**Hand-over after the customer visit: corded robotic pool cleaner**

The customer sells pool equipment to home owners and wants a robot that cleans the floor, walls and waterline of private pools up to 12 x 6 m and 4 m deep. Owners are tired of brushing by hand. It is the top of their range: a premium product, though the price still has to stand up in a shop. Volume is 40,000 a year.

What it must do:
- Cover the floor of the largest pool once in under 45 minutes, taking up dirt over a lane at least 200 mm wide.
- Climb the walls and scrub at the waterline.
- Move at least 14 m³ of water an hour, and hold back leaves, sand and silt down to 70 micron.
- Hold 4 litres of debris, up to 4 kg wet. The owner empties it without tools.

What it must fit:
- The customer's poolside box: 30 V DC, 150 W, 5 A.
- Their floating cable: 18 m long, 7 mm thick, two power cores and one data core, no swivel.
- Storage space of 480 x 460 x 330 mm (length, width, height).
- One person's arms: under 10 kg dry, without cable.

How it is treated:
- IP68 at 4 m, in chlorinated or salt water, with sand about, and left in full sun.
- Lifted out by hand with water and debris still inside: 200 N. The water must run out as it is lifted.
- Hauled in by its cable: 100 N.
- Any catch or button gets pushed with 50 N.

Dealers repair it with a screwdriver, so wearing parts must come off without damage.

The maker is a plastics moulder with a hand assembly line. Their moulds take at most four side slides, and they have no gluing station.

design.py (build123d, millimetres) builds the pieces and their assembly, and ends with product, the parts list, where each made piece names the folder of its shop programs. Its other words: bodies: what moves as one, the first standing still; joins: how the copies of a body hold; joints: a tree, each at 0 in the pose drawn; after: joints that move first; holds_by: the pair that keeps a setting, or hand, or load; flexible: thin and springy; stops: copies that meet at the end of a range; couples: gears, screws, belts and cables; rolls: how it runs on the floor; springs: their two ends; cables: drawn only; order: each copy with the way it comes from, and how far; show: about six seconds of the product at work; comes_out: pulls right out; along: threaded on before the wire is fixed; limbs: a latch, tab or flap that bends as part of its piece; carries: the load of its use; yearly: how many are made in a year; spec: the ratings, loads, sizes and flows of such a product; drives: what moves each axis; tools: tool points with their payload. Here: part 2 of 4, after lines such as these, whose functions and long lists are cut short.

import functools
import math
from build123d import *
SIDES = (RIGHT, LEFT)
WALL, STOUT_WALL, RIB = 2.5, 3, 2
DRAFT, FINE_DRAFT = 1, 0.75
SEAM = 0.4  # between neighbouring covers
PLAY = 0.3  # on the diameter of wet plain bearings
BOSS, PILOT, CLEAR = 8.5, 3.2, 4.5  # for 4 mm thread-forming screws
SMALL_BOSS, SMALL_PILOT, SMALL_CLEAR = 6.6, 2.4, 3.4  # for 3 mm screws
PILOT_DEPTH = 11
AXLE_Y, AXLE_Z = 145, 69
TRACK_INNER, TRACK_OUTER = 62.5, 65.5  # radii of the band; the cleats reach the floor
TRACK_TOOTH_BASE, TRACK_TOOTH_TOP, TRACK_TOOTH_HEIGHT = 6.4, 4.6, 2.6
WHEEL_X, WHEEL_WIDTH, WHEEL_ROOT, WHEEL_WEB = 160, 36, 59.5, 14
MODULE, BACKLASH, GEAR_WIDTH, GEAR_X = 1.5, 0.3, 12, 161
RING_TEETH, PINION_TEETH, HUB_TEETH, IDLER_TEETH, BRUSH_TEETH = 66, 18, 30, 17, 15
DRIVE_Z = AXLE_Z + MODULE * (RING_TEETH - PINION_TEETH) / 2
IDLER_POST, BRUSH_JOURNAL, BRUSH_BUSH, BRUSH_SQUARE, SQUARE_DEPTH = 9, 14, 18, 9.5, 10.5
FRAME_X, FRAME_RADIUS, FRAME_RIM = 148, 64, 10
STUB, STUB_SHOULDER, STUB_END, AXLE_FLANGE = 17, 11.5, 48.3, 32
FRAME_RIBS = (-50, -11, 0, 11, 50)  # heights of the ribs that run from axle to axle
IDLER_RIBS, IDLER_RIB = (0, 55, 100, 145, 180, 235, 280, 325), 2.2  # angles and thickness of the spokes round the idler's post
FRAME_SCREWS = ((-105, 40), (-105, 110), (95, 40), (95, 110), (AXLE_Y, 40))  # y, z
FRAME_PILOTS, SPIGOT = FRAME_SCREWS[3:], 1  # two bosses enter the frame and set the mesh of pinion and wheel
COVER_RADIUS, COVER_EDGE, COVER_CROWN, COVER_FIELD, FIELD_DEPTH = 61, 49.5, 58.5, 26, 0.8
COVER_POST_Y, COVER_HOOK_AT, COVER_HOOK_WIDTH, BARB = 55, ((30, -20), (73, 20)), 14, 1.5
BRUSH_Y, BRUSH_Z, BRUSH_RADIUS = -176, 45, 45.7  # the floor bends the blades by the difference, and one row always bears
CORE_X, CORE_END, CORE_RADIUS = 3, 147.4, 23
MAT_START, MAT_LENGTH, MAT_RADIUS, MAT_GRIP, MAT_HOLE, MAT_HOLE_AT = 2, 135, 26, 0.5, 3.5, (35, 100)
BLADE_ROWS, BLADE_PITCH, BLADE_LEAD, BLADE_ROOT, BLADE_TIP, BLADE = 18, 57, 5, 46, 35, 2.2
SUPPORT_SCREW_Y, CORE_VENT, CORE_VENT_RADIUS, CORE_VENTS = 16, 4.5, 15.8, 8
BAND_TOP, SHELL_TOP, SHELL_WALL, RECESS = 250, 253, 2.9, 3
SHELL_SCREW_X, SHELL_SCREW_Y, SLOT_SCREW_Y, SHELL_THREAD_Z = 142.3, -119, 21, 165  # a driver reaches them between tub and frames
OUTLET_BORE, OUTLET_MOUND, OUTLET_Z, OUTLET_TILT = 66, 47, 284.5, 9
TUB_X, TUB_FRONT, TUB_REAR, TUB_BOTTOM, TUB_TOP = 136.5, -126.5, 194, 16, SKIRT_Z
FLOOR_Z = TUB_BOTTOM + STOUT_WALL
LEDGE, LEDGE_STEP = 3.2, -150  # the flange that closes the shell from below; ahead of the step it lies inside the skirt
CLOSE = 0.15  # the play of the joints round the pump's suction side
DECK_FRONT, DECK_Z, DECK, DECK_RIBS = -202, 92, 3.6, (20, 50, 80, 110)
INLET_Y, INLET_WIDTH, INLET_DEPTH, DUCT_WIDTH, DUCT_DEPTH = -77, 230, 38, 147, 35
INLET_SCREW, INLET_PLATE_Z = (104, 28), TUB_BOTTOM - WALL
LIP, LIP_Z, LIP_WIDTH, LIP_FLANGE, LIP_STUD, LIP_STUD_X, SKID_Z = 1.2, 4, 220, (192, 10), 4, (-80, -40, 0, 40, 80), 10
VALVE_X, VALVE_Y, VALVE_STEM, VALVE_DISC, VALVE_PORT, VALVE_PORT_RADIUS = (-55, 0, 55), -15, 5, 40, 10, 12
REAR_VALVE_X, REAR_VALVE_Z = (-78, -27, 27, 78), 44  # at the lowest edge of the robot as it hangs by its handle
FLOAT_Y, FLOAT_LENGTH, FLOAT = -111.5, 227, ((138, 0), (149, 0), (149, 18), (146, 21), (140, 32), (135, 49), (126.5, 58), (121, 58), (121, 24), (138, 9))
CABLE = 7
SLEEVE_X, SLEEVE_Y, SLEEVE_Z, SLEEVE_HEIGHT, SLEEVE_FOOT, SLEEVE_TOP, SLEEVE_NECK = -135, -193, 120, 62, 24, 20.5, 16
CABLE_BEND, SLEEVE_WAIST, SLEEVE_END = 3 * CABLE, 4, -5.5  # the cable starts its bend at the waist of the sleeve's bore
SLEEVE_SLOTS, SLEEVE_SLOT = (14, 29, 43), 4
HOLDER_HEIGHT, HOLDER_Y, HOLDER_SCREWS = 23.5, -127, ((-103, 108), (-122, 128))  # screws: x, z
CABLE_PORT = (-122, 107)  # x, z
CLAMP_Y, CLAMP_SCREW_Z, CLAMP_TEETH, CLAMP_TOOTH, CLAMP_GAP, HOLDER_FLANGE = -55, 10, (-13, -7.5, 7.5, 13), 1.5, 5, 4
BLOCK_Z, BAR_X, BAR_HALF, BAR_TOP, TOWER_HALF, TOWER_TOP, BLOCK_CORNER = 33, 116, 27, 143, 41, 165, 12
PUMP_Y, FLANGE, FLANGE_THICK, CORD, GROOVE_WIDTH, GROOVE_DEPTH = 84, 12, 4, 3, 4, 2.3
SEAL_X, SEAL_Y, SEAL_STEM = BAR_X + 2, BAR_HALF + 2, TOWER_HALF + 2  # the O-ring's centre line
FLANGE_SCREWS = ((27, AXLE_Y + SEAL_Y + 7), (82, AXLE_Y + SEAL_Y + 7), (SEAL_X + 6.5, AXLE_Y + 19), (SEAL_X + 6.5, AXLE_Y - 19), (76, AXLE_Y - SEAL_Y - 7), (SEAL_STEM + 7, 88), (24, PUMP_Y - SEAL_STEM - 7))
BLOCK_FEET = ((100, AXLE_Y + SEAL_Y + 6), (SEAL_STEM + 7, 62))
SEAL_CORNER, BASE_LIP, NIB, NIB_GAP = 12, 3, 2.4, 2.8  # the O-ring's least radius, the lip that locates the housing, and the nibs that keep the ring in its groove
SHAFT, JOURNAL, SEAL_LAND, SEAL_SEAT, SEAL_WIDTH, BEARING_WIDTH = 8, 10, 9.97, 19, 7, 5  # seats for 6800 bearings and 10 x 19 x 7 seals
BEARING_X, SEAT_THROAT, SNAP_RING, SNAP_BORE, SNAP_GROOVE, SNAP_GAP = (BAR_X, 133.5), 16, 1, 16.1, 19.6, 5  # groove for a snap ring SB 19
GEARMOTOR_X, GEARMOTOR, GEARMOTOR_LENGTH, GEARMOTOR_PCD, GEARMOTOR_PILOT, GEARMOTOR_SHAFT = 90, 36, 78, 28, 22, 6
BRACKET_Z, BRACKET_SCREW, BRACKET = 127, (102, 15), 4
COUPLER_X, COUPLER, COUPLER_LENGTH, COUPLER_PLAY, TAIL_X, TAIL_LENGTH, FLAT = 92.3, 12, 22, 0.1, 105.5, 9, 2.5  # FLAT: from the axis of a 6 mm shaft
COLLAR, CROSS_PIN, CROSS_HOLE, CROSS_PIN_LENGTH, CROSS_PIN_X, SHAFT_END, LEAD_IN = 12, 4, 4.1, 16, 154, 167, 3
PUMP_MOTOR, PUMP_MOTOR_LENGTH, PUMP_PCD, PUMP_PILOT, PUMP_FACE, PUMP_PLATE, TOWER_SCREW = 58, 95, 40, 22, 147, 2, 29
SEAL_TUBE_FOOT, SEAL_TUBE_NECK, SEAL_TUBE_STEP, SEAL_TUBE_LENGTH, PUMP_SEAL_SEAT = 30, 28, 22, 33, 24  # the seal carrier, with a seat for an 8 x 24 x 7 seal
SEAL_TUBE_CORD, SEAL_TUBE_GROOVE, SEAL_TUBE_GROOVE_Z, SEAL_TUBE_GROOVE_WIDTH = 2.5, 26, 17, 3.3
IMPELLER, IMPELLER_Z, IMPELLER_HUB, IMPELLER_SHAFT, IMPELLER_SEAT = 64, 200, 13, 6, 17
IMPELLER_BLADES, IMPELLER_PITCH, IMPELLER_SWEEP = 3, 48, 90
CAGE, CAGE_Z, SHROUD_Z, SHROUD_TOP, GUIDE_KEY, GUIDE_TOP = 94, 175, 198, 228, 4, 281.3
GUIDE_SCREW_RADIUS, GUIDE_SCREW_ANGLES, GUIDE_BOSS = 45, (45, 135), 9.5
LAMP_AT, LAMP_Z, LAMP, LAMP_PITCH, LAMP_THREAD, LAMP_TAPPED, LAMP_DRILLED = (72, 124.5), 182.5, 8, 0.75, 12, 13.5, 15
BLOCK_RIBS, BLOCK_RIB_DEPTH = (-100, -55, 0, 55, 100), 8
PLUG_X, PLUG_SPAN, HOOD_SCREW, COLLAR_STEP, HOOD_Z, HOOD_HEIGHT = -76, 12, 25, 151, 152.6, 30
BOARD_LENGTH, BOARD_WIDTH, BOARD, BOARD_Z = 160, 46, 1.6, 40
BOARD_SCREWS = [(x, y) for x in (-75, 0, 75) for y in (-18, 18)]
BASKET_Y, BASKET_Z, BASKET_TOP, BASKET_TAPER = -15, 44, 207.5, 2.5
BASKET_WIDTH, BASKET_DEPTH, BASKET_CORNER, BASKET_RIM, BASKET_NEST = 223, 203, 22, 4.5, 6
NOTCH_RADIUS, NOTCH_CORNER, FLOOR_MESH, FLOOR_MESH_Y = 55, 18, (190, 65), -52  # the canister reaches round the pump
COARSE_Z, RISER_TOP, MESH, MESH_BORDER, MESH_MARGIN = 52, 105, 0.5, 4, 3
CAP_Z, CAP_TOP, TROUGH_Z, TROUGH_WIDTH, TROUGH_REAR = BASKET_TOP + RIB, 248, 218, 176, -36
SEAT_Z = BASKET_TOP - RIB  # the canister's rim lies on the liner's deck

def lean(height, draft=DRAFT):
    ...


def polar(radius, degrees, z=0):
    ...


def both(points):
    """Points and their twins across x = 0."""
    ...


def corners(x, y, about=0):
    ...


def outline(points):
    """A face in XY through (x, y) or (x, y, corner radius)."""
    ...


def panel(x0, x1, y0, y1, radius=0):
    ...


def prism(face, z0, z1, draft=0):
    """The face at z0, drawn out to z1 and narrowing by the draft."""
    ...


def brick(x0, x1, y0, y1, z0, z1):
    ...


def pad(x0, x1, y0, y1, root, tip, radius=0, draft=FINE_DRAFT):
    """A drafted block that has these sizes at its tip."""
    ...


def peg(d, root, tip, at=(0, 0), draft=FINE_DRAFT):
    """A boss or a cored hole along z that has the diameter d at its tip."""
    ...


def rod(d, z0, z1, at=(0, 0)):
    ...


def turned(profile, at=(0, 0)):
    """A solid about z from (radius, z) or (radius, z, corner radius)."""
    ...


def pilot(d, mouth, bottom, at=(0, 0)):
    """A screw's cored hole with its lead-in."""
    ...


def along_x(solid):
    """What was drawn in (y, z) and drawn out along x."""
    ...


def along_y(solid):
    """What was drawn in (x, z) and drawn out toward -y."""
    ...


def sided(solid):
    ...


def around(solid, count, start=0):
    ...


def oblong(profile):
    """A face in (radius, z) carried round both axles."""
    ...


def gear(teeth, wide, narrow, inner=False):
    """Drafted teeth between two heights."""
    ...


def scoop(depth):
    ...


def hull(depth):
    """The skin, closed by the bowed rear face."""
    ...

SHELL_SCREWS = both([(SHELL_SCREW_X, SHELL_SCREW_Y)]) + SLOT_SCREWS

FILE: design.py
def make_pinion():
    """Origin at the teeth's inner face; a dog takes the cross pin and shuts it in."""
    back, seat = CROSS_PIN_X - GEAR_X - 3.5, SHAFT_END - GEAR_X
    with BuildPart() as pinion:
        add(gear(PINION_TEETH, 0, GEAR_WIDTH).rotate(Axis.Z, 90))
        add(peg(18.4, GEAR_WIDTH + 1, WALL), mode=Mode.SUBTRACT)
        add([peg(13, 1, seat + WALL), peg(13, 1, back), pad(-10.2, 10.2, -4.1, 4.1, 1, back, 3)])
        add([peg(SHAFT + 0.06, back, seat), rod(CLEAR, seat, GEAR_WIDTH), pad(-8.3, 8.3, -CROSS_PIN / 2, CROSS_PIN / 2, back, 0, 1)], mode=Mode.SUBTRACT)
    return pinion.part


def make_idler_gear():
    with BuildPart() as idler:
        # the hub stands proud of the teeth and runs against the front wheel's web, which keeps the idler on its post
        hub_end = WHEEL_X + WHEEL_WEB - GEAR_X - PLAY
        add([gear(IDLER_TEETH, 0, GEAR_WIDTH), peg(13.4, 1, hub_end)])
        add([turned([(6.9, GEAR_WIDTH), (7.1, WALL), (8.7, WALL), (8.9, GEAR_WIDTH)]), peg(IDLER_POST + PLAY, 0, hub_end)], mode=Mode.SUBTRACT)
    return idler.part


def make_brush_gear():
    """Gear, journal and the square that drives the brush core. Its teeth are drafted against the idler's, so that they bear over their width."""
    shoulder = CORE_END - GEAR_X
    with BuildPart() as wheel:
        add(gear(BRUSH_TEETH, GEAR_WIDTH, 0))
        add(peg(MODULE * (BRUSH_TEETH - 2.5) - 2 * WALL, GEAR_WIDTH, WALL), mode=Mode.SUBTRACT)
        add([peg(BRUSH_JOURNAL - PLAY, 1, shoulder), pad(-BRUSH_SQUARE / 2, BRUSH_SQUARE / 2, -BRUSH_SQUARE / 2, BRUSH_SQUARE / 2, shoulder, shoulder - SQUARE_DEPTH, 1)])
        add([peg(8.6, WALL, shoulder + 1), peg(CLEAR, shoulder - SQUARE_DEPTH, shoulder + 1)], mode=Mode.SUBTRACT)
    return wheel.part


BUSH_SEAT, BUSH_FLANGE = 10.7, 22


def make_brush_bush():
    foot, top = 2.7, BUSH_SEAT + RIB
    bore, outer = (lambda z: BRUSH_JOURNAL / 2 + lean(z + 0.6, FINE_DRAFT)), (lambda z: BRUSH_BUSH / 2 + 0.04 + lean(z, FINE_DRAFT))
    with BuildPart() as bush:
        with BuildSketch(Plane.XZ):
            Polygon((bore(foot), foot), (outer(foot) - 0.5, foot), (outer(foot + 0.5), foot + 0.5), (outer(BUSH_SEAT), BUSH_SEAT), (BUSH_FLANGE / 2, BUSH_SEAT), (BUSH_FLANGE / 2, top),
                    (bore(top) + 0.5, top), (bore(top - 0.5), top - 0.5), align=None)
        revolve(axis=Axis.Z)
    return bush.part


def idler_centre():
    """y and z of the gear between front wheel and brush."""
    to_brush = Vector(BRUSH_Y + AXLE_Y, BRUSH_Z - AXLE_Z)
    first, second = MODULE * (HUB_TEETH + IDLER_TEETH) / 2, MODULE * (IDLER_TEETH + BRUSH_TEETH) / 2
    spread = math.degrees(math.acos((first ** 2 + to_brush.length ** 2 - second ** 2) / (2 * first * to_brush.length)))
    arm = (to_brush.normalized() * first).rotate(Axis.Z, -spread)
    return arm.X - AXLE_Y, arm.Y + AXLE_Z


def meshed(centre, teeth, angle, other, other_teeth):
    """The angle of a tooth of the other gear, if a tooth of the first stands at this angle."""
    toward = math.degrees(math.atan2(other[1] - centre[1], other[0] - centre[0]))
    return toward + 180 + 180 / other_teeth - (angle - toward) * teeth / other_teeth


IDLER = idler_centre()
IDLER_ANGLE = meshed((-AXLE_Y, AXLE_Z), HUB_TEETH, 90, IDLER, IDLER_TEETH)
BRUSH_ANGLE = meshed(IDLER, IDLER_TEETH, IDLER_ANGLE, (BRUSH_Y, BRUSH_Z), BRUSH_TEETH)
COVER_HOOKS = both(COVER_HOOK_AT)


@functools.cache
def make_left_frame():
    """Origin between the axles on the inner face; only the rim shows."""
    on_plate = lambda y, z: (y, z - AXLE_Z)
    axles, brush, idler = both([(AXLE_Y, 0)]), on_plate(BRUSH_Y, BRUSH_Z), on_plate(*IDLER)
    post_end, rail = COVER_CROWN - FIELD_DEPTH - WALL, TRACK_INNER - TRACK_TOOTH_HEIGHT - 0.5
    with BuildPart() as frame:
        add(oblong(outline([(0, 0), (FRAME_RADIUS, 0, 1.5), (FRAME_RADIUS - 0.2, FRAME_RIM), (FRAME_RADIUS - WALL, FRAME_RIM), (FRAME_RADIUS - WALL - 0.2, STOUT_WALL), (0, STOUT_WALL)])))
        # ribs, and rails that back the track between the wheels
        for z in FRAME_RIBS:
            end = AXLE_Y + (math.sqrt((FRAME_RADIUS - 1.6) ** 2 - z ** 2) if abs(z) > STUB else 0)
            add(pad(-end, end, z - 0.9, z + 0.9, 1, FRAME_RIM - 1))
        add([pad(y - 0.9, y + 0.9, -62, 62, 1, FRAME_RIM - 1) for y in (-AXLE_Y, -120, -COVER_POST_Y, 0, COVER_POST_Y, 120)])
        add([pad(-84, 84, side * rail, side * (rail - RIB), 1, 47) for side in SIDES])
        add([pad(y - 0.8, y + 0.8, side * (rail - 1), side * (rail - 14), 1, 42) for side in SIDES for y in (-70, -15, 15, 70)])
        # spokes tie the idler's post to axle, brush bearing and rim, so that a jammed brush can't push it out of mesh
        nose = rod(2 * FRAME_RADIUS - WALL, 0, FRAME_RIM, (-AXLE_Y, 0)) & brick(-AXLE_Y - FRAME_RADIUS, -AXLE_Y, FRAME_RIBS[0], FRAME_RIBS[-1], 0, FRAME_RIM)
        spoke = pad(0, FRAME_RADIUS, -IDLER_RIB / 2, IDLER_RIB / 2, 1, FRAME_RIM)
        add([Location(idler, angle) * spoke & nose for angle in IDLER_RIBS])
        # stub axles, cored from the back round their screw bosses
        for at in axles:
            add([peg(28, 1, STUB_SHOULDER, at), peg(STUB, STUB_SHOULDER, STUB_END, at)])
            add([peg(22, 0, STUB_SHOULDER - STOUT_WALL, at), peg(STUB - 2 * WALL + 0.4, 1, STUB_END - STOUT_WALL, at)], mode=Mode.SUBTRACT)
            add(peg(7.6, STUB_END - 1, STUB_END - PILOT_DEPTH, at))
            add(pilot(PILOT, STUB_END, STUB_END - PILOT_DEPTH + 1, at), mode=Mode.SUBTRACT)
        # idler post, brush bearing and the cover's posts
        gear_seat = GEAR_X - FRAME_X - 0.3
        add([peg(14, 1, gear_seat, idler), peg(IDLER_POST, gear_seat, gear_seat + GEAR_WIDTH + 0.4, idler), peg(BRUSH_BUSH + 2 * WALL, 1, BUSH_SEAT, brush)])
        add([peg(13, 1, post_end, at) for at in both([(COVER_POST_Y, 0)])])
        holes = [peg(8.6, 0, gear_seat - WALL, idler), peg(4.6, 1, gear_seat + GEAR_WIDTH - 2, idler), peg(BRUSH_BUSH, BUSH_SEAT, 0, brush), rod(24, 0, FRAME_RIM, on_plate(AXLE_Y, DRIVE_Z))]
        holes += [peg(8.6, 0, post_end - WALL, at) for at in both([(COVER_POST_Y, 0)])]
        holes += [rod(CLEAR, 0, STOUT_WALL, on_plate(*at)) for at in FRAME_SCREWS] + [rod(BOSS + 0.2, 0, SPIGOT, on_plate(*at)) for at in FRAME_PILOTS]
        holes += [brick(y - COVER_HOOK_WIDTH / 2 - 0.5, y + COVER_HOOK_WIDTH / 2 + 0.5, z - 0.1, z + 4, 0, STOUT_WALL) for y, z in COVER_HOOKS]
        add(holes, mode=Mode.SUBTRACT)
    return frame.part


def make_right_frame():
    with BuildPart() as frame:
        add(make_left_frame())
        mirror(about=Plane.YZ, mode=Mode.REPLACE)
    return frame.part


def cover_body(depth):
    radius, crown = COVER_RADIUS - depth, COVER_CROWN - depth
    with BuildSketch() as profile:
        with BuildLine():
            Polyline((COVER_FIELD, crown), (COVER_FIELD - 0.1, crown - FIELD_DEPTH), (0, crown - FIELD_DEPTH), (0, COVER_EDGE), (radius, COVER_EDGE), (radius - 0.1, COVER_EDGE + 2.8 - depth))
            ThreePointArc((COVER_FIELD, crown), (45, crown - 1.4), (radius - 2.2, crown - 3.8))
            Line((radius - 2.2, crown - 3.8), (radius - 0.1, COVER_EDGE + 2.8 - depth))
        make_face()
    return oblong(profile.face())


def make_side_cover():
    floor = COVER_CROWN - FIELD_DEPTH - WALL
    with BuildPart() as cover:
        add(cover_body(0))
        add(cover_body(WALL), mode=Mode.SUBTRACT)
        # sockets over the axles' flanges, which make the cover a strut against the track's pull
        bore, mouth = AXLE_FLANGE / 2 + 0.1, STUB_END + 0.4
        add([turned([(bore + 0.7, mouth), (bore + 1.6, mouth), (bore + 1.7, floor + 1), (bore - 0.1, floor + 1), (bore, mouth + 0.7)], at) for at in both([(AXLE_Y, 0)])])
        # rings that sit on the frame's posts, and four long hooks that snap behind its plate; all barbs face down, where a blade between tub and frame lifts them
        add([peg(17.4, floor + 1, floor - 6, at) - peg(13.3, floor - 7, floor + 1, at) for at in both([(COVER_POST_Y, 0)])])
        tooth = outline([(-1.3, -5), (-0.3, -5), (BARB, -1), (BARB, -PLAY), (0, -PLAY), (0, 2 * STOUT_WALL), (BARB + 0.1, COVER_EDGE - 1), (BARB + 0.2, floor + 1), (-1.3, floor + 1)])
        half = COVER_HOOK_WIDTH / 2
        hook = pad(-half, half, -1.3, 0, floor + 1, 0) + sided(along_x(prism(tooth, half - 3, half - 0.5)))
        add([Location((y, z, 0), 180) * hook for y, z in COVER_HOOKS])
    return cover.part


# ---------------------------------------------------------------- brush; z runs outward from the core's open end

CORE_LENGTH = CORE_END - CORE_X


def core_radius(z):
    return CORE_RADIUS - lean(z, FINE_DRAFT)


def make_brush_core():
    end, socket = CORE_LENGTH, CORE_LENGTH - SQUARE_DEPTH - 0.2
    with BuildPart() as core:
        with BuildSketch(Plane.XZ):
            Polygon((core_radius(0) - WALL + 0.5, 0), (MAT_RADIUS, 0), (MAT_RADIUS, MAT_START), (core_radius(MAT_START), MAT_START), (core_radius(end - 2), end - 2), (13, end - 2), (12, end),
                    (0, end), (0, end - WALL), (11, end - WALL), (12, end - 2 - WALL), (core_radius(end - 4.5) - WALL, end - 2 - WALL), (core_radius(0.5) - WALL, 0.5), align=None)
        revolve(axis=Axis.Z)
        add([pad(-7, 7, -7, 7, end - 1, socket - WALL, 2), peg(8, socket - 1, socket - PILOT_DEPTH)])
        # two keys drive the mat
        add(around(pad(CORE_RADIUS - 2.8, CORE_RADIUS - 0.6, -1, 1, 1, end - 4, 0, 0.55) - peg(2 * (core_radius(end) - 1), 0, end), 2))
        half = BRUSH_SQUARE / 2 + 0.08
        add([pad(-half, half, -half, half, end, socket, 1), pilot(PILOT, socket, socket - PILOT_DEPTH + 1)], mode=Mode.SUBTRACT)
        # it floods and drains through its end wall and through the mat's holes
        with BuildSketch(Plane.XY.offset(end - 2)):
            with PolarLocations(CORE_VENT_RADIUS, CORE_VENTS, 180 / CORE_VENTS):
                Circle(CORE_VENT / 2)
        extrude(amount=-WALL, mode=Mode.SUBTRACT)
        add([hole for holes in mat_holes() for hole in holes], mode=Mode.SUBTRACT)
    return core.part


def mat_holes():
    """Two rows of drain holes between the blades, through mat and core: toward -x, and toward -y."""
    offset = polar(MAT_RADIUS, 180 / BLADE_ROWS).Y
    return ([along_x(peg(MAT_HOLE, -MAT_RADIUS - 1, 6 - CORE_RADIUS, (offset, z))) for z in MAT_HOLE_AT],
            [along_y(peg(MAT_HOLE, MAT_RADIUS + 1, CORE_RADIUS - 6, (0, z))) for z in MAT_HOLE_AT])


def make_brush_mat():
    """Rows of blades, cut into right-handed helical bands."""
    start, end = MAT_START, MAT_START + MAT_LENGTH
    blades = []
    for row in range(BLADE_ROWS):
        for k in range(-2, 3):
            middle = start + 25 + row * BLADE_LEAD + k * BLADE_PITCH
            root = (max(middle - BLADE_ROOT / 2, start + 0.5), min(middle + BLADE_ROOT / 2, end - 0.5))
            tip = (max(middle - BLADE_TIP / 2, start + 1), min(middle + BLADE_TIP / 2, end - 1))
            if tip[1] - tip[0] > 16:
                side = outline([(root[0], MAT_RADIUS - 0.5), (root[1], MAT_RADIUS - 0.5), (tip[1], BRUSH_RADIUS), (tip[0], BRUSH_RADIUS)])
                blade = Plane((0, 0, 0), x_dir=(0, 0, 1), z_dir=(0, 1, 0)) * prism(side, -BLADE / 2, BLADE / 2)
                blades.append(blade.rotate(Axis.Z, 360 * row / BLADE_ROWS))
    with BuildPart() as mat:
        with BuildSketch(Plane.XZ):
            Polygon((core_radius(start) - MAT_GRIP, start), (MAT_RADIUS, start), (MAT_RADIUS, end), (core_radius(end) - MAT_GRIP, end), align=None)
        revolve(axis=Axis.Z)
        add(blades)
        add([hole for holes in mat_holes() for hole in holes], mode=Mode.SUBTRACT)
        add(around(pad(CORE_RADIUS - 4, CORE_RADIUS - 0.55, -1.05, 1.05, 1, CORE_LENGTH - 4, 0, 0.55), 2), mode=Mode.SUBTRACT)
    return mat.part


def make_brush_support():
    """Origin on the brush axis, z along it, y up; the cores run on its two collars."""
    top, collar = DECK_Z - BRUSH_Z, core_radius(9) - WALL - PLAY / 2
    with BuildPart() as support:
        with BuildSketch():
            Circle(MAT_RADIUS + 1)
            Polygon((-MAT_RADIUS + 2, 10), (MAT_RADIUS - 2, 10), (SUPPORT_SCREW_Y + 5, top), (-SUPPORT_SCREW_Y - 5, top), align=None)
        extrude(amount=1.5, both=True)
        for side in SIDES:
            add([peg(2 * collar, 0, side * (CORE_X + 7)), peg(2 * collar + 3.6, 0, side * (CORE_X - PLAY))])
            add(peg(2 * (collar - RIB), side * (CORE_X + 7), 0), mode=Mode.SUBTRACT)
        for x in (-SUPPORT_SCREW_Y, SUPPORT_SCREW_Y):
            add(along_y(rod(BOSS - 0.5, -top, 12 - top, (x, 0))))
            add(along_y(pilot(PILOT, -top, 10.5 - top, (x, 0))), mode=Mode.SUBTRACT)
    return support.part


# ---------------------------------------------------------------- chassis

def basket_plan(depth, front=0):
    """The canister in plan, sunk by depth, and by front more at the front."""
    x, y = BASKET_WIDTH / 2 - depth, BASKET_DEPTH / 2 - depth
    plan = (panel(-x, x, BASKET_Y - y + front, BASKET_Y + y, BASKET_CORNER - depth) - Face(Wire.make_circle(NOTCH_RADIUS + depth, Plane((0, PUMP_Y, 0))).rotate(Axis((0, PUMP_Y, 0), (0, 0, 1)), 90))).face()
    return plan.fillet_2d(NOTCH_CORNER - depth, [plan.vertices().sort_by_distance((side * (NOTCH_RADIUS + depth), BASKET_Y + y, 0))[0] for side in SIDES])


@functools.cache
def basket_body(depth, bottom):
    """The tapered body of a filter basket, sunk by depth at the sides."""
    return prism(basket_plan(depth), CAP_Z, bottom, BASKET_TAPER)


def tub_body(depth):
    x, front, rear = TUB_X - depth, TUB_FRONT + depth, TUB_REAR - depth
    body = prism(outline([(-x, front, 11 - depth), (x, front, 11 - depth), (x, rear, 24 - depth), (-x, rear, 24 - depth)]), TUB_TOP, TUB_BOTTOM + depth, DRAFT)
    return body.fillet(6 - depth, body.edges().group_by(Axis.Z)[0])


def inlet_funnel(more):
    """The water's way from the mouth in the floor up to the canister's duct."""
    rows = ((INLET_WIDTH + 4 * more, INLET_DEPTH + 2 * more, TUB_BOTTOM), (DUCT_WIDTH + 3 * more, DUCT_DEPTH + 0.4 + 2 * more, BASKET_Z - 4 + more))
    funnel = Solid.make_loft([(Pos(0, INLET_Y, z) * panel(-w / 2, w / 2, -d / 2, d / 2, 4 + more)).outer_wire() for w, d, z in rows], ruled=True)
    return funnel + duct(more, TUB_BOTTOM + 5, COARSE_Z - 2)


def duct(more, root, tip):
    return pad(-DUCT_WIDTH / 2 - more, DUCT_WIDTH / 2 + more, INLET_Y - DUCT_DEPTH / 2 - more, INLET_Y + DUCT_DEPTH / 2 + more, root, tip, 4 + more)


def ledge_under(x, y):
    return TUB_TOP - LEDGE + lean(max(abs(x) - TUB_X, TUB_FRONT - y) + 5, FINE_DRAFT)


def deck_top(y):
    return DECK_Z + DECK - lean(y - TUB_FRONT - WALL, FINE_DRAFT)


INLET_SCREWS = corners(*INLET_SCREW, INLET_Y)
SUPPORT_SCREWS = [(0, BRUSH_Y + side * SUPPORT_SCREW_Y) for side in SIDES]


SADDLE = SEAL_SEAT + 2 * STOUT_WALL + 0.4 + 2 * CLOSE


def shaft_slots():
    """The motor block's bearing bosses and shafts pass down these, into a saddle in the wall."""
    boss = pad(TUB_X - 6, FRAME_X, AXLE_Y - SADDLE / 2, AXLE_Y + SADDLE / 2, TUB_TOP + 1, DRIVE_Z, 0, DRAFT) + along_x(rod(SADDLE, TUB_X - 6, FRAME_X, (AXLE_Y, DRIVE_Z)))
    return sided(boss + pad(FRAME_X - 1, SHAFT_END + 1, AXLE_Y - 5, AXLE_Y + 5, TUB_TOP + 1, TUB_TOP - LEDGE - 1, 0, DRAFT))


def valve_ports(z0, z1):
    return [rod(VALVE_STEM, z0, z1), *around(rod(VALVE_PORT, z0, z1, (VALVE_PORT_RADIUS, 0)), 6)]


def rear_ports():
    return [along_y(Pos(x, REAR_VALVE_Z) * port) for x in REAR_VALVE_X for port in valve_ports(-TUB_REAR, 6 - TUB_REAR)]


def front_holes():
    return [along_y(rod(d, -TUB_FRONT - 6, -HOLDER_Y + 1, at)) for d, at in ((CLEAR, HOLDER_SCREWS[0]), (CLEAR, HOLDER_SCREWS[1]), (CABLE + 0.5, CABLE_PORT))]


def ledge_plan():
    """Under the shell's rim at the sides and the rear, just inside skirt and scoop at the front."""
    level = lambda body, y0, y1: Pos(0, 0, -TUB_TOP) * (body & brick(-200, 200, y0, y1, TUB_TOP - 1, TUB_TOP)).faces().filter_by(Plane.XY).sort_by(Axis.Z)[-1]
    inside = level(hull(SHELL_WALL + CLOSE) - scoop(SHELL_WALL + CLOSE), -220, LEDGE_STEP + 20)
    under_rim = level(hull(1), LEDGE_STEP, 220) - panel(-150, 150, LEDGE_STEP - 1, LEDGE_STEP + 20)
    return (inside + under_rim - Face(Wire.make_circle(SLEEVE_FOOT / 2 + 1, Plane((SLEEVE_X, SLEEVE_Y, 0))))).face()


CLAMP_SCREWS = [(CLAMP_Y, CABLE_PORT[1] + side * CLAMP_SCREW_Z) for side in SIDES]
CLAMP_WALL = STOUT_WALL + lean(TUB_TOP - CABLE_PORT[1]) - TUB_X  # x of the wall that the cable lies on


def clamp_pilots():
    return [along_x(peg(PILOT - 0.1, -FRAME_X, CLAMP_WALL + 1, at)) for at in CLAMP_SCREWS]


def make_tub():
    frame_bosses = [(at, FRAME_X + SPIGOT * (at in FRAME_PILOTS)) for at in FRAME_SCREWS]
    with BuildPart() as tub:  # only the deck and the ribs under it show
        add(tub_body(0))
        # ledge under the shell, thinner toward its edge
        rows = ((-5, ledge_under(TUB_X - 5, 0)), (80, ledge_under(TUB_X + 80, 0)), (81, TUB_TOP + 1))
        slope = Solid.make_loft([(Pos(0, 0, z) * panel(-TUB_X - m, TUB_X + m, TUB_FRONT - m, TUB_REAR + m)).outer_wire() for m, z in rows], ruled=True)
        add(prism(ledge_plan(), TUB_TOP, TUB_TOP - 4) & slope)
        # deck over the brush, with its gussets
        for rear_y, half in ((TUB_FRONT + WALL, TUB_X - 8), (TUB_FRONT - 3, FRAME_X - 0.5)):
            with BuildSketch(Plane.YZ):
                Polygon((DECK_FRONT, DECK_Z), (rear_y, DECK_Z), (rear_y, deck_top(rear_y)), (DECK_FRONT, deck_top(DECK_FRONT)), align=None)
            extrude(amount=half, both=True)
        gusset = along_x(prism(outline([(TUB_FRONT + 2, DECK_Z + 1), (TUB_FRONT + 2, DECK_Z + 24), (-178, DECK_Z + 3), (-178, DECK_Z + 1)]), -90, 90))
        add([gusset & along_y(pad(x - 0.7, x + 0.7, 80, 130, 120, 180)) for x in (-75, -30, 30, 75)])
        # ribs under the deck, which follow the brush
        sweep_room = along_x(rod(2 * BRUSH_RADIUS + 5, -TUB_X, TUB_X, (BRUSH_Y, BRUSH_Z)))
        add([rib for x in DECK_RIBS for rib in sided(pad(x - 0.7, x + 0.7, BRUSH_Y + 17, TUB_FRONT + 2.5, DECK_Z + 1, BRUSH_Z + 4) - sweep_room)])
        # pads for the cable holder
        add([along_y(rod(BOSS + 1, -TUB_FRONT - 2, -HOLDER_Y, at)) for at in HOLDER_SCREWS])
        # bosses for the side frames and the cable clamp
        add([boss for at, end in frame_bosses for boss in sided(along_x(peg(BOSS, TUB_X - 3.5, end, at)))])
        add([along_x(peg(BOSS, 3.5 - TUB_X, 3 - FRAME_X, at)) for at in CLAMP_SCREWS])
        add(tub_body(STOUT_WALL), mode=Mode.SUBTRACT)
        # ribs that guide and carry the canister, sockets for the floats' feet, the inlet's funnel and its bosses
        guides = [rib for y in (-75, 45) for rib in sided(pad(95, TUB_X - 2.5, y - 0.8, y + 0.8, FLOOR_Z - 1, 85))]
        guides += [*sided(pad(59.2, 60.8, TUB_FRONT + 2.5, -104, FLOOR_Z - 1, 85)), *sided(pad(83.2, 84.8, 70, 93, FLOOR_Z - 1, 70))]
        add([rib - basket_body(-0.5, FLOOR_Z - 2) & tub_body(1.5) for rib in guides])
        add(sided(pad(83.2, 84.8, -106, 82, FLOOR_Z - 1, BASKET_Z)))
        # the fixed teeth of the cable's anchorage
        add([pad(CLAMP_WALL - 1.5, CLAMP_WALL + CLAMP_TOOTH - 0.1, CLAMP_Y + y - 0.6, CLAMP_Y + y + 0.6, FLOOR_Z - 1, CABLE_PORT[1] + 5, 0, 0.55) & tub_body(1.5) for y in CLAMP_TEETH])
        socket = FLOAT[0][0], FLOAT[1][0], FLOAT_Y, FLOAT_Y + FLOAT_LENGTH
        add(sided(pad(*(edge + way * 1.8 for edge, way in zip(socket, SIDES * 2)), TUB_TOP - 1, TUB_TOP + 8) - pad(*socket, TUB_TOP + 9, TUB_TOP)))
        add([inlet_funnel(WALL), *(peg(BOSS, FLOOR_Z - 1, TUB_BOTTOM + PILOT_DEPTH + RIB, at) for at in INLET_SCREWS)])
        holes = [inlet_funnel(0), *(pilot(PILOT, TUB_BOTTOM, TUB_BOTTOM + PILOT_DEPTH, at) for at in INLET_SCREWS)]
        holes += [hole for at, end in frame_bosses for hole in sided(along_x(pilot(PILOT, end, end - PILOT_DEPTH, at)))] + clamp_pilots()
        holes += [rod(CLEAR, TUB_TOP - LEDGE, TUB_TOP, at) for at in SHELL_SCREWS] + [rod(CLEAR, DECK_Z, DECK_Z + DECK, at) for at in SUPPORT_SCREWS]
        holes += [rod(CLEAR, TUB_BOTTOM, FLOOR_Z, at) for at in both(BLOCK_FEET)] + front_holes() + shaft_slots()
        # the drain valves' ports
        holes += [Pos(x, VALVE_Y) * port for x in VALVE_X for port in valve_ports(TUB_BOTTOM, FLOOR_Z)] + rear_ports()
        add(holes, mode=Mode.SUBTRACT)
    return tub.part


def make_slot_cover():
    """It closes on a bearing boss and shuts its slot against the pump's suction; origin on the ledge, over the shaft."""
    tongue, ear = TUB_X - STOUT_WALL, SLOT_SCREW_Y + 5
    with BuildPart() as cover:
        with BuildSketch():
            add(panel(tongue - 1, SHAFT_END + 3, -9, 9, 2))
            add(panel(tongue - 1, FRAME_X + 3, -ear, ear, 3))
            with Locations(*[(SHELL_SCREW_X, side * SLOT_SCREW_Y) for side in SIDES]):
                Circle(CLEAR / 2, mode=Mode.SUBTRACT)
        extrude(amount=RIB)
        add(pad(tongue + 0.4, tongue + 2, -SADDLE / 2, SADDLE / 2, 1, DRIVE_Z + 5 - TUB_TOP, 0, DRAFT))
        add(along_x(rod(SADDLE, tongue - 1, TUB_X, (0, DRIVE_Z - TUB_TOP))), mode=Mode.SUBTRACT)
    return cover.part


CLAMP_BACK = 2 * CLAMP_TOOTH + CLAMP_GAP


def make_cable_clamp():
    """A saddle whose four teeth neck the cable by 2 mm against those on the tub's wall, which holds about 250 N; origin on that wall, y up."""
    with BuildPart() as clamp:
        with BuildSketch(Plane.XY.offset(CLAMP_BACK)):
            RectangleRounded(2 * CLAMP_TEETH[-1] + 5, 2 * CLAMP_SCREW_Z + 11, 4)
        extrude(amount=STOUT_WALL)
        add([peg(BOSS + 0.5, CLAMP_BACK + 1, -1, (0, side * CLAMP_SCREW_Z)) for side in SIDES])
        add([brick(x - 0.8, x + 0.8, -6, 6, CLAMP_BACK - CLAMP_TOOTH, CLAMP_BACK + 1) for x in CLAMP_TEETH])
        # the feet stand on the drafted wall
        add([Rot(-DRAFT, 0, 0) * brick(-10, 10, -20, 20, -3, 0), *(peg(CLEAR, -1, CLAMP_BACK + STOUT_WALL, (0, side * CLAMP_SCREW_Z)) for side in SIDES)], mode=Mode.SUBTRACT)
    return clamp.part


LIP_Y = INLET_Y + INLET_DEPTH / 2  # the mouth's rear edge
LIP_STUDS = [(x, LIP_Y + LIP_FLANGE[1] / 2) for x in LIP_STUD_X]


def make_inlet_plate():
    """The 230 mm mouth, with a bed for the scraper lip behind it and two ramped skids."""
    x, y = INLET_SCREW
    with BuildPart() as plate:
        with BuildSketch(Plane.XY.offset(INLET_PLATE_Z)):
            with Locations((0, INLET_Y)):
                RectangleRounded(INLET_WIDTH + 22, 2 * y + 14, 8)
                RectangleRounded(INLET_WIDTH, INLET_DEPTH, 4, mode=Mode.SUBTRACT)
            with Locations(*corners(x, y, INLET_Y)):
                Circle(CLEAR / 2, mode=Mode.SUBTRACT)
        extrude(amount=WALL)
        half, rear, bed = LIP_FLANGE[0] / 2 + PLAY, LIP_Y + LIP_FLANGE[1] + PLAY, TUB_BOTTOM - LIP + 0.15
        add(brick(-half - RIB, half + RIB, LIP_Y, rear + RIB, INLET_PLATE_Z - 1, INLET_PLATE_Z))
        add(brick(-half, half, LIP_Y, rear, bed, TUB_BOTTOM) - [rod(LIP_STUD, bed, TUB_BOTTOM, at) for at in LIP_STUDS], mode=Mode.SUBTRACT)
        side, end = INLET_WIDTH / 2 + 2, y + 5
        skid = outline([(INLET_Y - end, INLET_PLATE_Z + 1), (INLET_Y - end, INLET_PLATE_Z), (INLET_Y - end + 14, SKID_Z), (INLET_Y + end - 14, SKID_Z), (INLET_Y + end, INLET_PLATE_Z), (INLET_Y + end, INLET_PLATE_Z + 1)])
        add(sided(along_x(prism(skid, side - 1, side + 3)) & pad(side, side + RIB, INLET_Y - end - 1, INLET_Y + end + 1, INLET_PLATE_Z + 1, SKID_Z, 0, DRAFT)))
    return plate.part


def make_scraper_lip():
    """A soft blade behind the mouth that folds over drain covers; the inlet plate pinches its flange against the tub."""
    width, depth = LIP_FLANGE
    with BuildPart() as lip:
        with BuildSketch(Plane.XY.offset(TUB_BOTTOM - LIP)):
            add(panel(-width / 2, width / 2, LIP_Y - LIP, LIP_Y + depth))
            with Locations(*LIP_STUDS):
                Circle(LIP_STUD / 2, mode=Mode.SUBTRACT)
        extrude(amount=LIP)
        add(pad(-LIP_WIDTH / 2, LIP_WIDTH / 2, LIP_Y - 0.2 - LIP, LIP_Y - 0.2, TUB_BOTTOM, LIP_Z))
    return lip.part


def make_drain_valve():
    """An umbrella outside the floor or the rear wall, pulled in by its stem."""
    stem = VALVE_STEM / 2
    with BuildPart() as valve:
        with BuildSketch(Plane.XZ):
            Polygon((0, -1.6), (VALVE_DISC / 2, -0.9), (VALVE_DISC / 2, 0), (stem, 0), (stem, STOUT_WALL), (stem + 0.7, STOUT_WALL), (stem + 0.7, STOUT_WALL + 1), (1.5, 7), (1.3, 12), (0, 12), align=None)
        revolve(axis=Axis.Z)
    return valve.part


def make_float():
    with BuildPart() as block:
        with BuildSketch():
            Polygon(*FLOAT, align=None)
        extrude(amount=FLOAT_LENGTH / 2, both=True)
    return block.part


def sleeve_bore():
    """It guides the cable at its waist, opens toward the top, and flares below to the cable's bend."""
    waist = CABLE / 2 + 0.1
    flare = [(CABLE_BEND - math.sqrt((CABLE_BEND - waist) ** 2 - (SLEEVE_WAIST - z) ** 2), z) for z in (SLEEVE_END, -WALL, 1, SLEEVE_WAIST)]
    return turned([(0, SLEEVE_END), *flare, (4.9, SLEEVE_WAIST + 3), (5.5, SLEEVE_HEIGHT - 2), (6.5, SLEEVE_HEIGHT), (0, SLEEVE_HEIGHT)])

def make_cable_sleeve():
    foot, top, neck = SLEEVE_FOOT / 2, SLEEVE_TOP / 2, SLEEVE_NECK / 2
    with BuildPart() as sleeve:
        add(turned([(0, SLEEVE_END), (neck - 0.4, SLEEVE_END), (neck + 0.8, -WALL - 1), (neck + 0.8, -WALL), (neck, -WALL), (neck, 0), (foot, 0, 0.8), (foot, 14), (top, SLEEVE_HEIGHT, 2), (0, SLEEVE_HEIGHT)]))
        add(sleeve_bore(), mode=Mode.SUBTRACT)
        for z in SLEEVE_SLOTS:
            add([brick(-foot, foot, side * 4, side * (foot + 1), z - SLEEVE_SLOT / 2, z + SLEEVE_SLOT / 2) for side in SIDES], mode=Mode.SUBTRACT)
    return sleeve.part


HOLDER_LENGTH = HOLDER_Y - SLEEVE_Y


def holder_body(depth):
    """An elbow under the sleeve that widens into a duct; origin under the sleeve's foot."""
    def shield(y, wide, more):
        half, low, top = SLEEVE_FOOT / 2 - depth + more, depth - HOLDER_HEIGHT - more, -depth + more
        flank = lambda way, x: Edge.make_bezier((x + way * half, y, top), (x + way * half, y, low * 0.6), (x + way * half * 0.7, y, low), (x + way * 2, y, low))
        left, right = flank(-1, 0), flank(1, wide)
        return Wire([left, Edge.make_line(left @ 1, right @ 1), right, Edge.make_line(right @ 0, left @ 0)]), right

    front, flank = shield(0, 0, 0)
    half = Face(Wire([flank, *Wire.make_polygon([flank @ 1, (0, 0, (flank @ 1).Z), (0, 0, -depth), flank @ 0], close=False).edges()]))
    rear, _ = shield(HOLDER_LENGTH, 12, lean(HOLDER_LENGTH, 0.55))
    return Solid.revolve(half, 180, Axis((0, 0, 0), (0, 0, -1))) + Solid.make_loft([front, rear], ruled=True)


def make_cable_holder():
    screws = [(x - SLEEVE_X, z - SLEEVE_Z) for x, z in HOLDER_SCREWS]
    with BuildPart() as holder:
        add(holder_body(0))
        # flange and bosses on the tub's front wall
        flange = outline([(2, -20), (screws[0][0] + 6, -20, 4), (screws[0][0] + 6, -4, 4), (screws[1][0] + 5, screws[1][1] + 6, 4), (2, screws[1][1] + 6, 4)])
        add(along_y(prism(flange, -HOLDER_LENGTH, HOLDER_FLANGE - HOLDER_LENGTH, DRAFT)))
        add([along_y(peg(BOSS - 0.5, 1 - HOLDER_LENGTH, PILOT_DEPTH + RIB - HOLDER_LENGTH, at)) for at in screws])
        add([holder_body(WALL), rod(SLEEVE_NECK, -WALL - 0.5, 1), *(along_y(pilot(PILOT, -HOLDER_LENGTH, PILOT_DEPTH - HOLDER_LENGTH, at)) for at in screws)], mode=Mode.SUBTRACT)
        add(rod(SLEEVE_FOOT + 0.6, 0, 2), mode=Mode.SUBTRACT)
    return holder.part


# ---------------------------------------------------------------- sealed motor block and pump

def tee(more):
    """The O-ring's centre line in plan, widened by more."""
    x, half, stem, convex, concave = SEAL_X + more, SEAL_Y + more, SEAL_STEM + more, BLOCK_CORNER + 2 + more, SEAL_CORNER - more
    side = [(stem, PUMP_Y - stem, convex), (stem, AXLE_Y - half, max(concave, 2)), (x, AXLE_Y - half, convex), (x, AXLE_Y + half, convex)]
    return outline(side + [(-x, y, r) for x, y, r in side[::-1]])


def block_body(depth):
    bar = pad(depth - BAR_X, BAR_X - depth, AXLE_Y - BAR_HALF + depth, AXLE_Y + BAR_HALF - depth, BLOCK_Z, BAR_TOP - depth, BLOCK_CORNER - depth, DRAFT)
    tower = pad(depth - TOWER_HALF, TOWER_HALF - depth, PUMP_Y - TOWER_HALF + depth, PUMP_Y + TOWER_HALF + 14 - depth, BLOCK_Z, TOWER_TOP - depth, BLOCK_CORNER - depth, DRAFT)
    return bar + tower


def oval(width, at=(0, 0)):
    """The plug's outline at that width."""
    return Pos(*at) * panel(-(PLUG_SPAN + width) / 2, (PLUG_SPAN + width) / 2, -width / 2, width / 2, width / 2 - 0.5)


PLUG_AT, PLUG_WIDTH, COLLAR_WIDTH = (PLUG_X, AXLE_Y), 12, 19
TOWER_SCREWS, BRACKET_SCREWS, HOOD_SCREWS = corners(TOWER_SCREW, TOWER_SCREW, PUMP_Y), corners(*BRACKET_SCREW, AXLE_Y), [(PLUG_X + side * HOOD_SCREW, AXLE_Y) for side in SIDES]
SNAP_X = BEARING_X[1] + BEARING_WIDTH
SEAL_END = SNAP_X + SNAP_RING + SEAL_WIDTH


def lamp_bore():
    """The way of the lamp's leads down its column."""
    return peg(LAMP - 2.4, BAR_TOP - STOUT_WALL - 1, LAMP_Z - LAMP_DRILLED, LAMP_AT)


def snap_grooves():
    return sided(along_x(rod(SNAP_GROOVE, SNAP_X - 0.05, SNAP_X + SNAP_RING + 0.05, (AXLE_Y, DRIVE_Z))))


def tower_bore():
    """It takes the seal carrier from below, behind a lip."""
    bore, mouth, step = SEAL_TUBE_FOOT / 2 + 0.03, TOWER_TOP - STOUT_WALL, PUMP_FACE + SEAL_TUBE_STEP + 0.2
    return turned([(0, mouth), (bore + 0.7, mouth), (bore + 0.06, mouth + 1.4), (bore, step), (SEAL_TUBE_NECK / 2 + 0.2, step), (SEAL_TUBE_NECK / 2 + 0.2, step + RIB), (0, step + RIB)], (0, PUMP_Y))


def make_motor_housing():
    drive, pump, plate = (AXLE_Y, DRIVE_Z), (0, PUMP_Y), PUMP_FACE + PUMP_PLATE
    with BuildPart() as housing:
        add([block_body(0), prism(tee(FLANGE), BLOCK_Z, BLOCK_Z + FLANGE_THICK, DRAFT)])
        # bosses for the drive shafts' bearings, the seal carrier and the pump cage, and the plug's collar
        add([*sided(along_x(peg(SEAL_SEAT + 2 * STOUT_WALL, BAR_X - 2, SEAL_END + 0.5, drive))), peg(SEAL_TUBE_FOOT + 2 * STOUT_WALL, TOWER_TOP - 1, PUMP_FACE + SEAL_TUBE_STEP + 0.2 + RIB, pump)])
        add([peg(BOSS, TOWER_TOP - 1, CAGE_Z, at) for at in TOWER_SCREWS])
        add([prism(oval(COLLAR_WIDTH + 4.8, PLUG_AT), BAR_TOP - 1, COLLAR_STEP, DRAFT), prism(oval(COLLAR_WIDTH, PLUG_AT), COLLAR_STEP, COLLAR_STEP + 6, DRAFT)])
        add([peg(BOSS, BAR_TOP - 1, HOOD_Z, at) for at in HOOD_SCREWS])
        # the lamp's column, and ribs against 4 m of water
        add(peg(LAMP + 2 * WALL, BLOCK_Z + 1, LAMP_Z, LAMP_AT, 0.55))
        add([pad(x - 0.7, x + 0.7, AXLE_Y - BAR_HALF - BLOCK_RIB_DEPTH, AXLE_Y + BAR_HALF + BLOCK_RIB_DEPTH, BLOCK_Z + 1, BAR_TOP - 4, 0, 0.55) for x in BLOCK_RIBS])
        add(block_body(STOUT_WALL), mode=Mode.SUBTRACT)
        # bosses under the roofs for the three motors
        add([peg(BOSS, BAR_TOP - 2, BRACKET_Z, at) for at in BRACKET_SCREWS] + [peg(BOSS, TOWER_TOP - 2, plate, at) for at in TOWER_SCREWS])
        throat, bore = SEAT_THROAT / 2, SEAL_SEAT / 2
        seat = turned([(0, BAR_X - 5), (throat, BAR_X - 5), (throat, BAR_X), (bore, BAR_X), (bore, SEAL_END), (bore + 0.5, SEAL_END + 0.5), (0, SEAL_END + 0.5)], drive)
        add([*sided(along_x(seat)), tower_bore()], mode=Mode.SUBTRACT)
        holes = snap_grooves()
        holes += [lamp_bore(), rod(LAMP, LAMP_Z - LAMP_TAPPED, LAMP_Z, LAMP_AT), rod(LAMP - LAMP_PITCH, LAMP_Z - LAMP_DRILLED, LAMP_Z, LAMP_AT)]
        holes += [prism(oval(PLUG_WIDTH, PLUG_AT), BAR_TOP - 4, BAR_TOP + 1),
                  prism(oval(COLLAR_WIDTH - 3.4, PLUG_AT), COLLAR_STEP + 7, BAR_TOP, FINE_DRAFT)]
        holes += [pilot(PILOT, BRACKET_Z, BRACKET_Z + PILOT_DEPTH + 1, at) for at in BRACKET_SCREWS] + [pilot(PILOT, plate, plate + PILOT_DEPTH + 1, at) for at in TOWER_SCREWS]
        holes += [pilot(PILOT, CAGE_Z, CAGE_Z - PILOT_DEPTH, at) for at in TOWER_SCREWS] + [pilot(PILOT, HOOD_Z, HOOD_Z - PILOT_DEPTH + 0.6, at) for at in HOOD_SCREWS]
        holes += [rod(CLEAR, BLOCK_Z, BLOCK_Z + FLANGE_THICK, at) for at in both(FLANGE_SCREWS)]
        add(holes, mode=Mode.SUBTRACT)
    return housing.part


NIBS_ALONG = [(20, AXLE_Y + SEAL_Y), (96, AXLE_Y + SEAL_Y), (98, AXLE_Y - SEAL_Y), (60, AXLE_Y - SEAL_Y), (14, PUMP_Y - SEAL_STEM)]
NIBS_ACROSS = [(SEAL_X, AXLE_Y), (SEAL_STEM, 100), (SEAL_STEM, 60)]


def make_motor_base():
    under, board_screws = BLOCK_Z - STOUT_WALL, [(x, AXLE_Y + y) for x, y in BOARD_SCREWS]
    band = lambda half: tee(half) - tee(-half)
    with BuildPart() as base:
        add(prism(tee(FLANGE), BLOCK_Z, under, DRAFT))
        # a keel under the O-ring's groove, ribs, and feet that take the screws
        add(prism(tee(3.6), under + 1, under - RIB, DRAFT) - prism(tee(-3.6), under - RIB, under + 1, DRAFT))
        add([pad(x - 1, x + 1, AXLE_Y - SEAL_Y, AXLE_Y + SEAL_Y, under + 1, under - 7) for x in (-85, -SEAL_STEM, SEAL_STEM, 85)])
        add([pad(-1, 1, PUMP_Y - SEAL_STEM, AXLE_Y + SEAL_Y, under + 1, under - 7), *(pad(-SEAL_STEM, SEAL_STEM, y - 1, y + 1, under + 1, under - 7) for y in (70, 105))])
        add([peg(BOSS, under + 1, FLOOR_Z + 2, at) for at in both(FLANGE_SCREWS)] + [peg(BOSS, under + 1, FLOOR_Z, at) for at in both(BLOCK_FEET)])
        add([peg(SMALL_BOSS, BLOCK_Z - 1, BOARD_Z, at) for at in board_screws])
        # a lip that enters the housing locates it, and keeps the leads off the sealing face
        foot = lambda depth: Pos(0, 0, -BLOCK_Z) * block_body(depth).faces().sort_by(Axis.Z)[0]
        plan = lambda depth: Face(foot(depth).outer_wire().mirror(Plane.YZ))
        add(prism(plan(STOUT_WALL + 0.1), BLOCK_Z, BLOCK_Z + BASE_LIP, 8) - prism(plan(STOUT_WALL + 0.1 + RIB), BLOCK_Z + BASE_LIP, BLOCK_Z, DRAFT))
        holes = [prism(band(GROOVE_WIDTH / 2).face(), BLOCK_Z - GROOVE_DEPTH, BLOCK_Z), *(pilot(PILOT, BLOCK_Z, BLOCK_Z - 10, at) for at in both(FLANGE_SCREWS))]
        holes += [pilot(PILOT, FLOOR_Z, FLOOR_Z + PILOT_DEPTH, at) for at in both(BLOCK_FEET)] + [pilot(SMALL_PILOT, BOARD_Z, BOARD_Z - 7.6, at) for at in board_screws]
        add(holes, mode=Mode.SUBTRACT)
        reach = (NIB_GAP + NIB) / 2
        nibs = [(x, y + side * reach) for x, y in NIBS_ALONG for side in SIDES] + [(x + side * reach, y) for x, y in NIBS_ACROSS for side in SIDES]
        add([rod(NIB, BLOCK_Z - GROOVE_DEPTH, BLOCK_Z, at) for at in both(nibs)])
    return base.part


def cord_ring(face, cord):
    """An O-ring laid along the edge of a face."""
    path = face.outer_wire()
    with BuildPart() as ring:
        with BuildSketch(Plane(path @ 0, z_dir=path % 0)):
            Circle(cord / 2)
        sweep(path=path)
    return ring.part


def make_motor_bracket():
    """Origin on the gearmotor's face, z along its shaft, y up. Its tube covers the coupler, and centres the motor in the throat of the bearing seat."""
    top, (x, y), end = BRACKET_Z - DRIVE_Z, BRACKET_SCREW, BAR_X - 0.5 - GEARMOTOR_X
    with BuildPart() as bracket:
        with BuildSketch():
            Circle(GEARMOTOR / 2 + 1)
            with Locations((0, top / 2)):
                Rectangle(2 * y + 11, top)
            with PolarLocations(GEARMOTOR_PCD / 2, 4, 45):
                Circle(SMALL_CLEAR / 2, mode=Mode.SUBTRACT)
        extrude(amount=BRACKET)
        add(pad(-y - 5.2, y + 5.2, top - STOUT_WALL, top + 1, 1, x - GEARMOTOR_X + 6) & brick(-30, 30, 0, top, 0, 30))
        spigot = SEAT_THROAT / 2 - 0.05
        add(turned([(0, 1), (spigot + 0.3, 1), (spigot, end - 2.5), (spigot - 0.03, end - 0.5), (spigot - 0.4, end), (0, end)]))
        add([rod(GEARMOTOR_PILOT + 0.1, 0, 2.1), peg(COUPLER + 0.8, 0, end)], mode=Mode.SUBTRACT)
        add([along_y(rod(CLEAR, -top, 4 - top, (side * y, x - GEARMOTOR_X))) for side in SIDES], mode=Mode.SUBTRACT)
    return bracket.part


def coupler_bore(z0, z1):
    return d_bore(GEARMOTOR_SHAFT + COUPLER_PLAY, FLAT + COUPLER_PLAY / 2, z0, z1)


def make_drive_coupler():
    """A loose sleeve on the flats of gearmotor and drive shaft: it passes torque, and no side load."""
    with BuildPart() as coupler:
        with BuildSketch():
            Circle(COUPLER / 2)
        extrude(amount=COUPLER_LENGTH)
        add(coupler_bore(0, COUPLER_LENGTH), mode=Mode.SUBTRACT)
    return coupler.part


SHAFT_LENGTH, SHAFT_THREAD, SHAFT_DRILLED, SHAFT_CENTRE, TAP_DRILL = SHAFT_END - TAIL_X, 7.5, 9, 5, 3.3
COLLAR_FROM, COLLAR_TO, LAND_FROM, LAND_TO = (x - TAIL_X for x in (BEARING_X[0] + BEARING_WIDTH, BEARING_X[1], SNAP_X + 0.5, SEAL_END + 0.8))


def make_drive_shaft():
    """A tail with a flat, a bearing seat on each side of the collar, and the seal's land; a cone leads the seal on from the thinner end, clear of the cross hole."""
    tail, seat, land, radius, end = GEARMOTOR_SHAFT / 2, JOURNAL / 2, SEAL_LAND / 2, SHAFT / 2, SHAFT_LENGTH
    with BuildPart() as shaft:
        with BuildSketch(Plane.XZ):
            Polygon((0, 0), (tail - 0.4, 0), (tail, 0.4), (tail, TAIL_LENGTH), (seat - 0.4, TAIL_LENGTH), (seat, TAIL_LENGTH + 1), (seat, COLLAR_FROM), (COLLAR / 2, COLLAR_FROM), (COLLAR / 2, COLLAR_TO),
                    (seat, COLLAR_TO), (seat, LAND_FROM), (land, LAND_FROM), (land, LAND_TO), (radius, LAND_TO + LEAD_IN), (radius, end - 1.5), (radius - 0.5, end), (0, end), align=None)
        revolve(axis=Axis.Z)
        tap = TAP_DRILL / 2
        add([turned([(0, end), (SHAFT_CENTRE / 2, end), (2, end - 0.5), (2, end - SHAFT_THREAD), (tap, end - SHAFT_THREAD), (tap, end - SHAFT_DRILLED), (0, end - SHAFT_DRILLED - 0.6)]),
             along_x(rod(CROSS_HOLE, -SHAFT, SHAFT, (0, CROSS_PIN_X - TAIL_X))), brick(-seat, seat, -seat, -FLAT, 0, TAIL_LENGTH)], mode=Mode.SUBTRACT)
    return shaft.part


SEAL_TUBE_BORE = PUMP_PILOT - 0.03


def make_seal_carrier():
    """Pressed on the pump motor's pilot, it holds the seal in line with the shaft, and leads the motor's heat through the roof into the water; origin on the motor's face."""
    foot, neck, bore, seat, groove, end = SEAL_TUBE_FOOT / 2, SEAL_TUBE_NECK / 2, SEAL_TUBE_BORE / 2, PUMP_SEAL_SEAT / 2, SEAL_TUBE_GROOVE / 2, SEAL_TUBE_LENGTH
    with BuildPart() as carrier:
        with BuildSketch(Plane.XZ):
            Polygon((bore + 0.4, 0), (foot, 0), (foot, SEAL_TUBE_GROOVE_Z), (groove, SEAL_TUBE_GROOVE_Z), (groove, SEAL_TUBE_GROOVE_Z + SEAL_TUBE_GROOVE_WIDTH), (foot, SEAL_TUBE_GROOVE_Z + SEAL_TUBE_GROOVE_WIDTH),
                    (foot, SEAL_TUBE_STEP - 0.4), (foot - 0.4, SEAL_TUBE_STEP), (neck, SEAL_TUBE_STEP), (neck, end - 0.4), (neck - 0.4, end), (seat + 0.4, end), (seat, end - 1),
                    (seat, end - SEAL_WIDTH - 1), (bore, end - SEAL_WIDTH - 1), (bore, 0.4), align=None)
        revolve(axis=Axis.Z)
    return carrier.part


PUMP_PLATE_SIZE, PUMP_PLATE_CORNER = 2 * TOWER_SCREW + 13, 6.5


def make_pump_plate():
    with BuildPart() as plate:
        with BuildSketch():
            RectangleRounded(PUMP_PLATE_SIZE, PUMP_PLATE_SIZE, PUMP_PLATE_CORNER)
            Circle(SEAL_TUBE_FOOT / 2 + 0.2, mode=Mode.SUBTRACT)
            with GridLocations(2 * TOWER_SCREW, 2 * TOWER_SCREW, 2, 2):
                Circle(CLEAR / 2, mode=Mode.SUBTRACT)
            with PolarLocations(PUMP_PCD / 2, 4):
                Circle(CLEAR / 2, mode=Mode.SUBTRACT)
        extrude(amount=PUMP_PLATE)
    return plate.part


def blade_rise(degrees):
    return 4 + IMPELLER_PITCH * degrees / 360


def helical(section, start, end):
    """A radial section (radius, z) carried up the impeller's helix."""
    angles = [start + (end - start) * k / 6 for k in range(7)]
    return Solid.make_loft([Wire.make_polygon([polar(r, -a, z + blade_rise(a)) for r, z in section]) for a in angles])


def d_bore(d, flat, z0, z1):
    return rod(d, z0, z1) - brick(-d, d, -d, -flat, z0, z1)


def make_impeller():
    """A left-handed propeller on the shaft's flat; origin under the hub."""
    hub, tip = IMPELLER_HUB / 2, IMPELLER / 2
    with BuildPart() as impeller:
        add(turned([(0, 0), (hub + 0.3, 0), (hub, IMPELLER_SEAT + WALL, 2), (0, IMPELLER_SEAT + WALL)]))
        # under each blade the hub is drafted the other way
        relief = helical([(hub - 2, -25), (hub + 2, -25), (hub + 2, 0), (hub - 2, 0)], 0, IMPELLER_SWEEP) - peg(IMPELLER_HUB - 1.2, IMPELLER_SEAT + 1, -1, draft=DRAFT)
        add(around(relief, IMPELLER_BLADES), mode=Mode.SUBTRACT)
        add(around(helical([(hub - 1, -1.6), (tip, -0.9), (tip, 0.9), (hub - 1, 1.6)], 0, IMPELLER_SWEEP), IMPELLER_BLADES))
        add([d_bore(IMPELLER_SHAFT + 0.06, 2.53, 0, IMPELLER_SEAT), rod(SMALL_CLEAR, IMPELLER_SEAT, IMPELLER_SEAT + WALL)], mode=Mode.SUBTRACT)
    return impeller.part


SHROUD = OUTLET_BORE / 2 + WALL


def cage_throat():
    return peg(2 * SHROUD + 1, CAGE_Z, SHROUD_Z)


def guide_slots():
    return around(pad(OUTLET_BORE / 2 - 1, SHROUD + 2, -GUIDE_KEY / 2 - PLAY, GUIDE_KEY / 2 + PLAY, SHROUD_TOP + 1, SHROUD_TOP - GUIDE_KEY - 0.5), 2)


def make_pump_cage():
    """Inner guide: a foot ring, twenty bars between which the water enters, and the impeller's shroud, which rises through the liner's deck."""
    bore = OUTLET_BORE / 2
    with BuildPart() as cage:
        with BuildSketch(Plane.XY.offset(CAGE_Z)):
            Circle(CAGE / 2)
            with GridLocations(2 * TOWER_SCREW, 2 * TOWER_SCREW, 2, 2):
                Circle(CLEAR / 2, mode=Mode.SUBTRACT)
        extrude(amount=STOUT_WALL)
        add(around(pad(SHROUD - 1, 40.5, -0.8, 0.8, CAGE_Z, SEAT_Z - WALL - 1), 20))
        add(cage_throat(), mode=Mode.SUBTRACT)
        add(turned([(bore + 0.9, SHROUD_Z), (SHROUD + 0.5, SHROUD_Z), (SHROUD, SHROUD_TOP - 0.5), (SHROUD - 0.5, SHROUD_TOP), (bore, SHROUD_TOP), (bore + 0.45, SHROUD_Z + 1)]))
        add(guide_slots(), mode=Mode.SUBTRACT)
    return cage.part


GUIDE_STEP, GUIDE_SKIRT = SHROUD_TOP + SEAM, SHROUD + 3.3


def make_flow_guide():
    """Outer guide: a tube with a spoked grille. Its skirt stands on the liner's deck and covers the gap round the cage, and two keys take the swirl. It guards the impeller, so two screws hold it."""
    bore = OUTLET_BORE / 2
    with BuildPart() as guide:
        with BuildSketch(Plane.XZ):
            Polygon((SHROUD + 1, SEAT_Z), (GUIDE_SKIRT, SEAT_Z), (SHROUD + RIB + 0.2, SHROUD_TOP + RIB), (SHROUD, SHROUD_TOP + 5), (SHROUD - 0.7, GUIDE_TOP), (bore - 0.7, GUIDE_TOP),
                    (bore, GUIDE_STEP), (SHROUD + 0.2, GUIDE_STEP), (SHROUD + 0.6, SEAT_Z + 0.5), align=None)
        revolve(axis=Axis.Z)
        add(around(pad(bore + 0.5, SHROUD + 1, -GUIDE_KEY / 2, GUIDE_KEY / 2, SHROUD_TOP + 1, SHROUD_TOP - GUIDE_KEY), 2))
        at, seat = (GUIDE_SCREW_RADIUS, 0), SEAT_Z + GUIDE_BOSS
        ear = peg(BOSS + 2 * RIB + 0.5, SEAT_Z, seat + WALL, at) + pad(GUIDE_SKIRT - 1.8, GUIDE_SCREW_RADIUS, -3, 3, SEAT_Z, seat + WALL)
        ear -= [peg(BOSS + 0.5, SEAT_Z, seat, at), rod(CLEAR, seat, seat + WALL, at)]
        add([ear.rotate(Axis.Z, angle) for angle in GUIDE_SCREW_ANGLES])
        add([*around(pad(4, bore + 0.4, -0.7, 0.7, GUIDE_TOP, GUIDE_TOP - 16), 10), peg(13, GUIDE_TOP, GUIDE_TOP - 16, draft=DRAFT)])
        add(turned([(19.6, GUIDE_TOP), (19.8, GUIDE_TOP - 8), (21.2, GUIDE_TOP - 8), (21.4, GUIDE_TOP)]))
        add(peg(8.6, GUIDE_TOP - 16, GUIDE_TOP - RIB, draft=DRAFT), mode=Mode.SUBTRACT)
    return guide.part


GLAND = 16
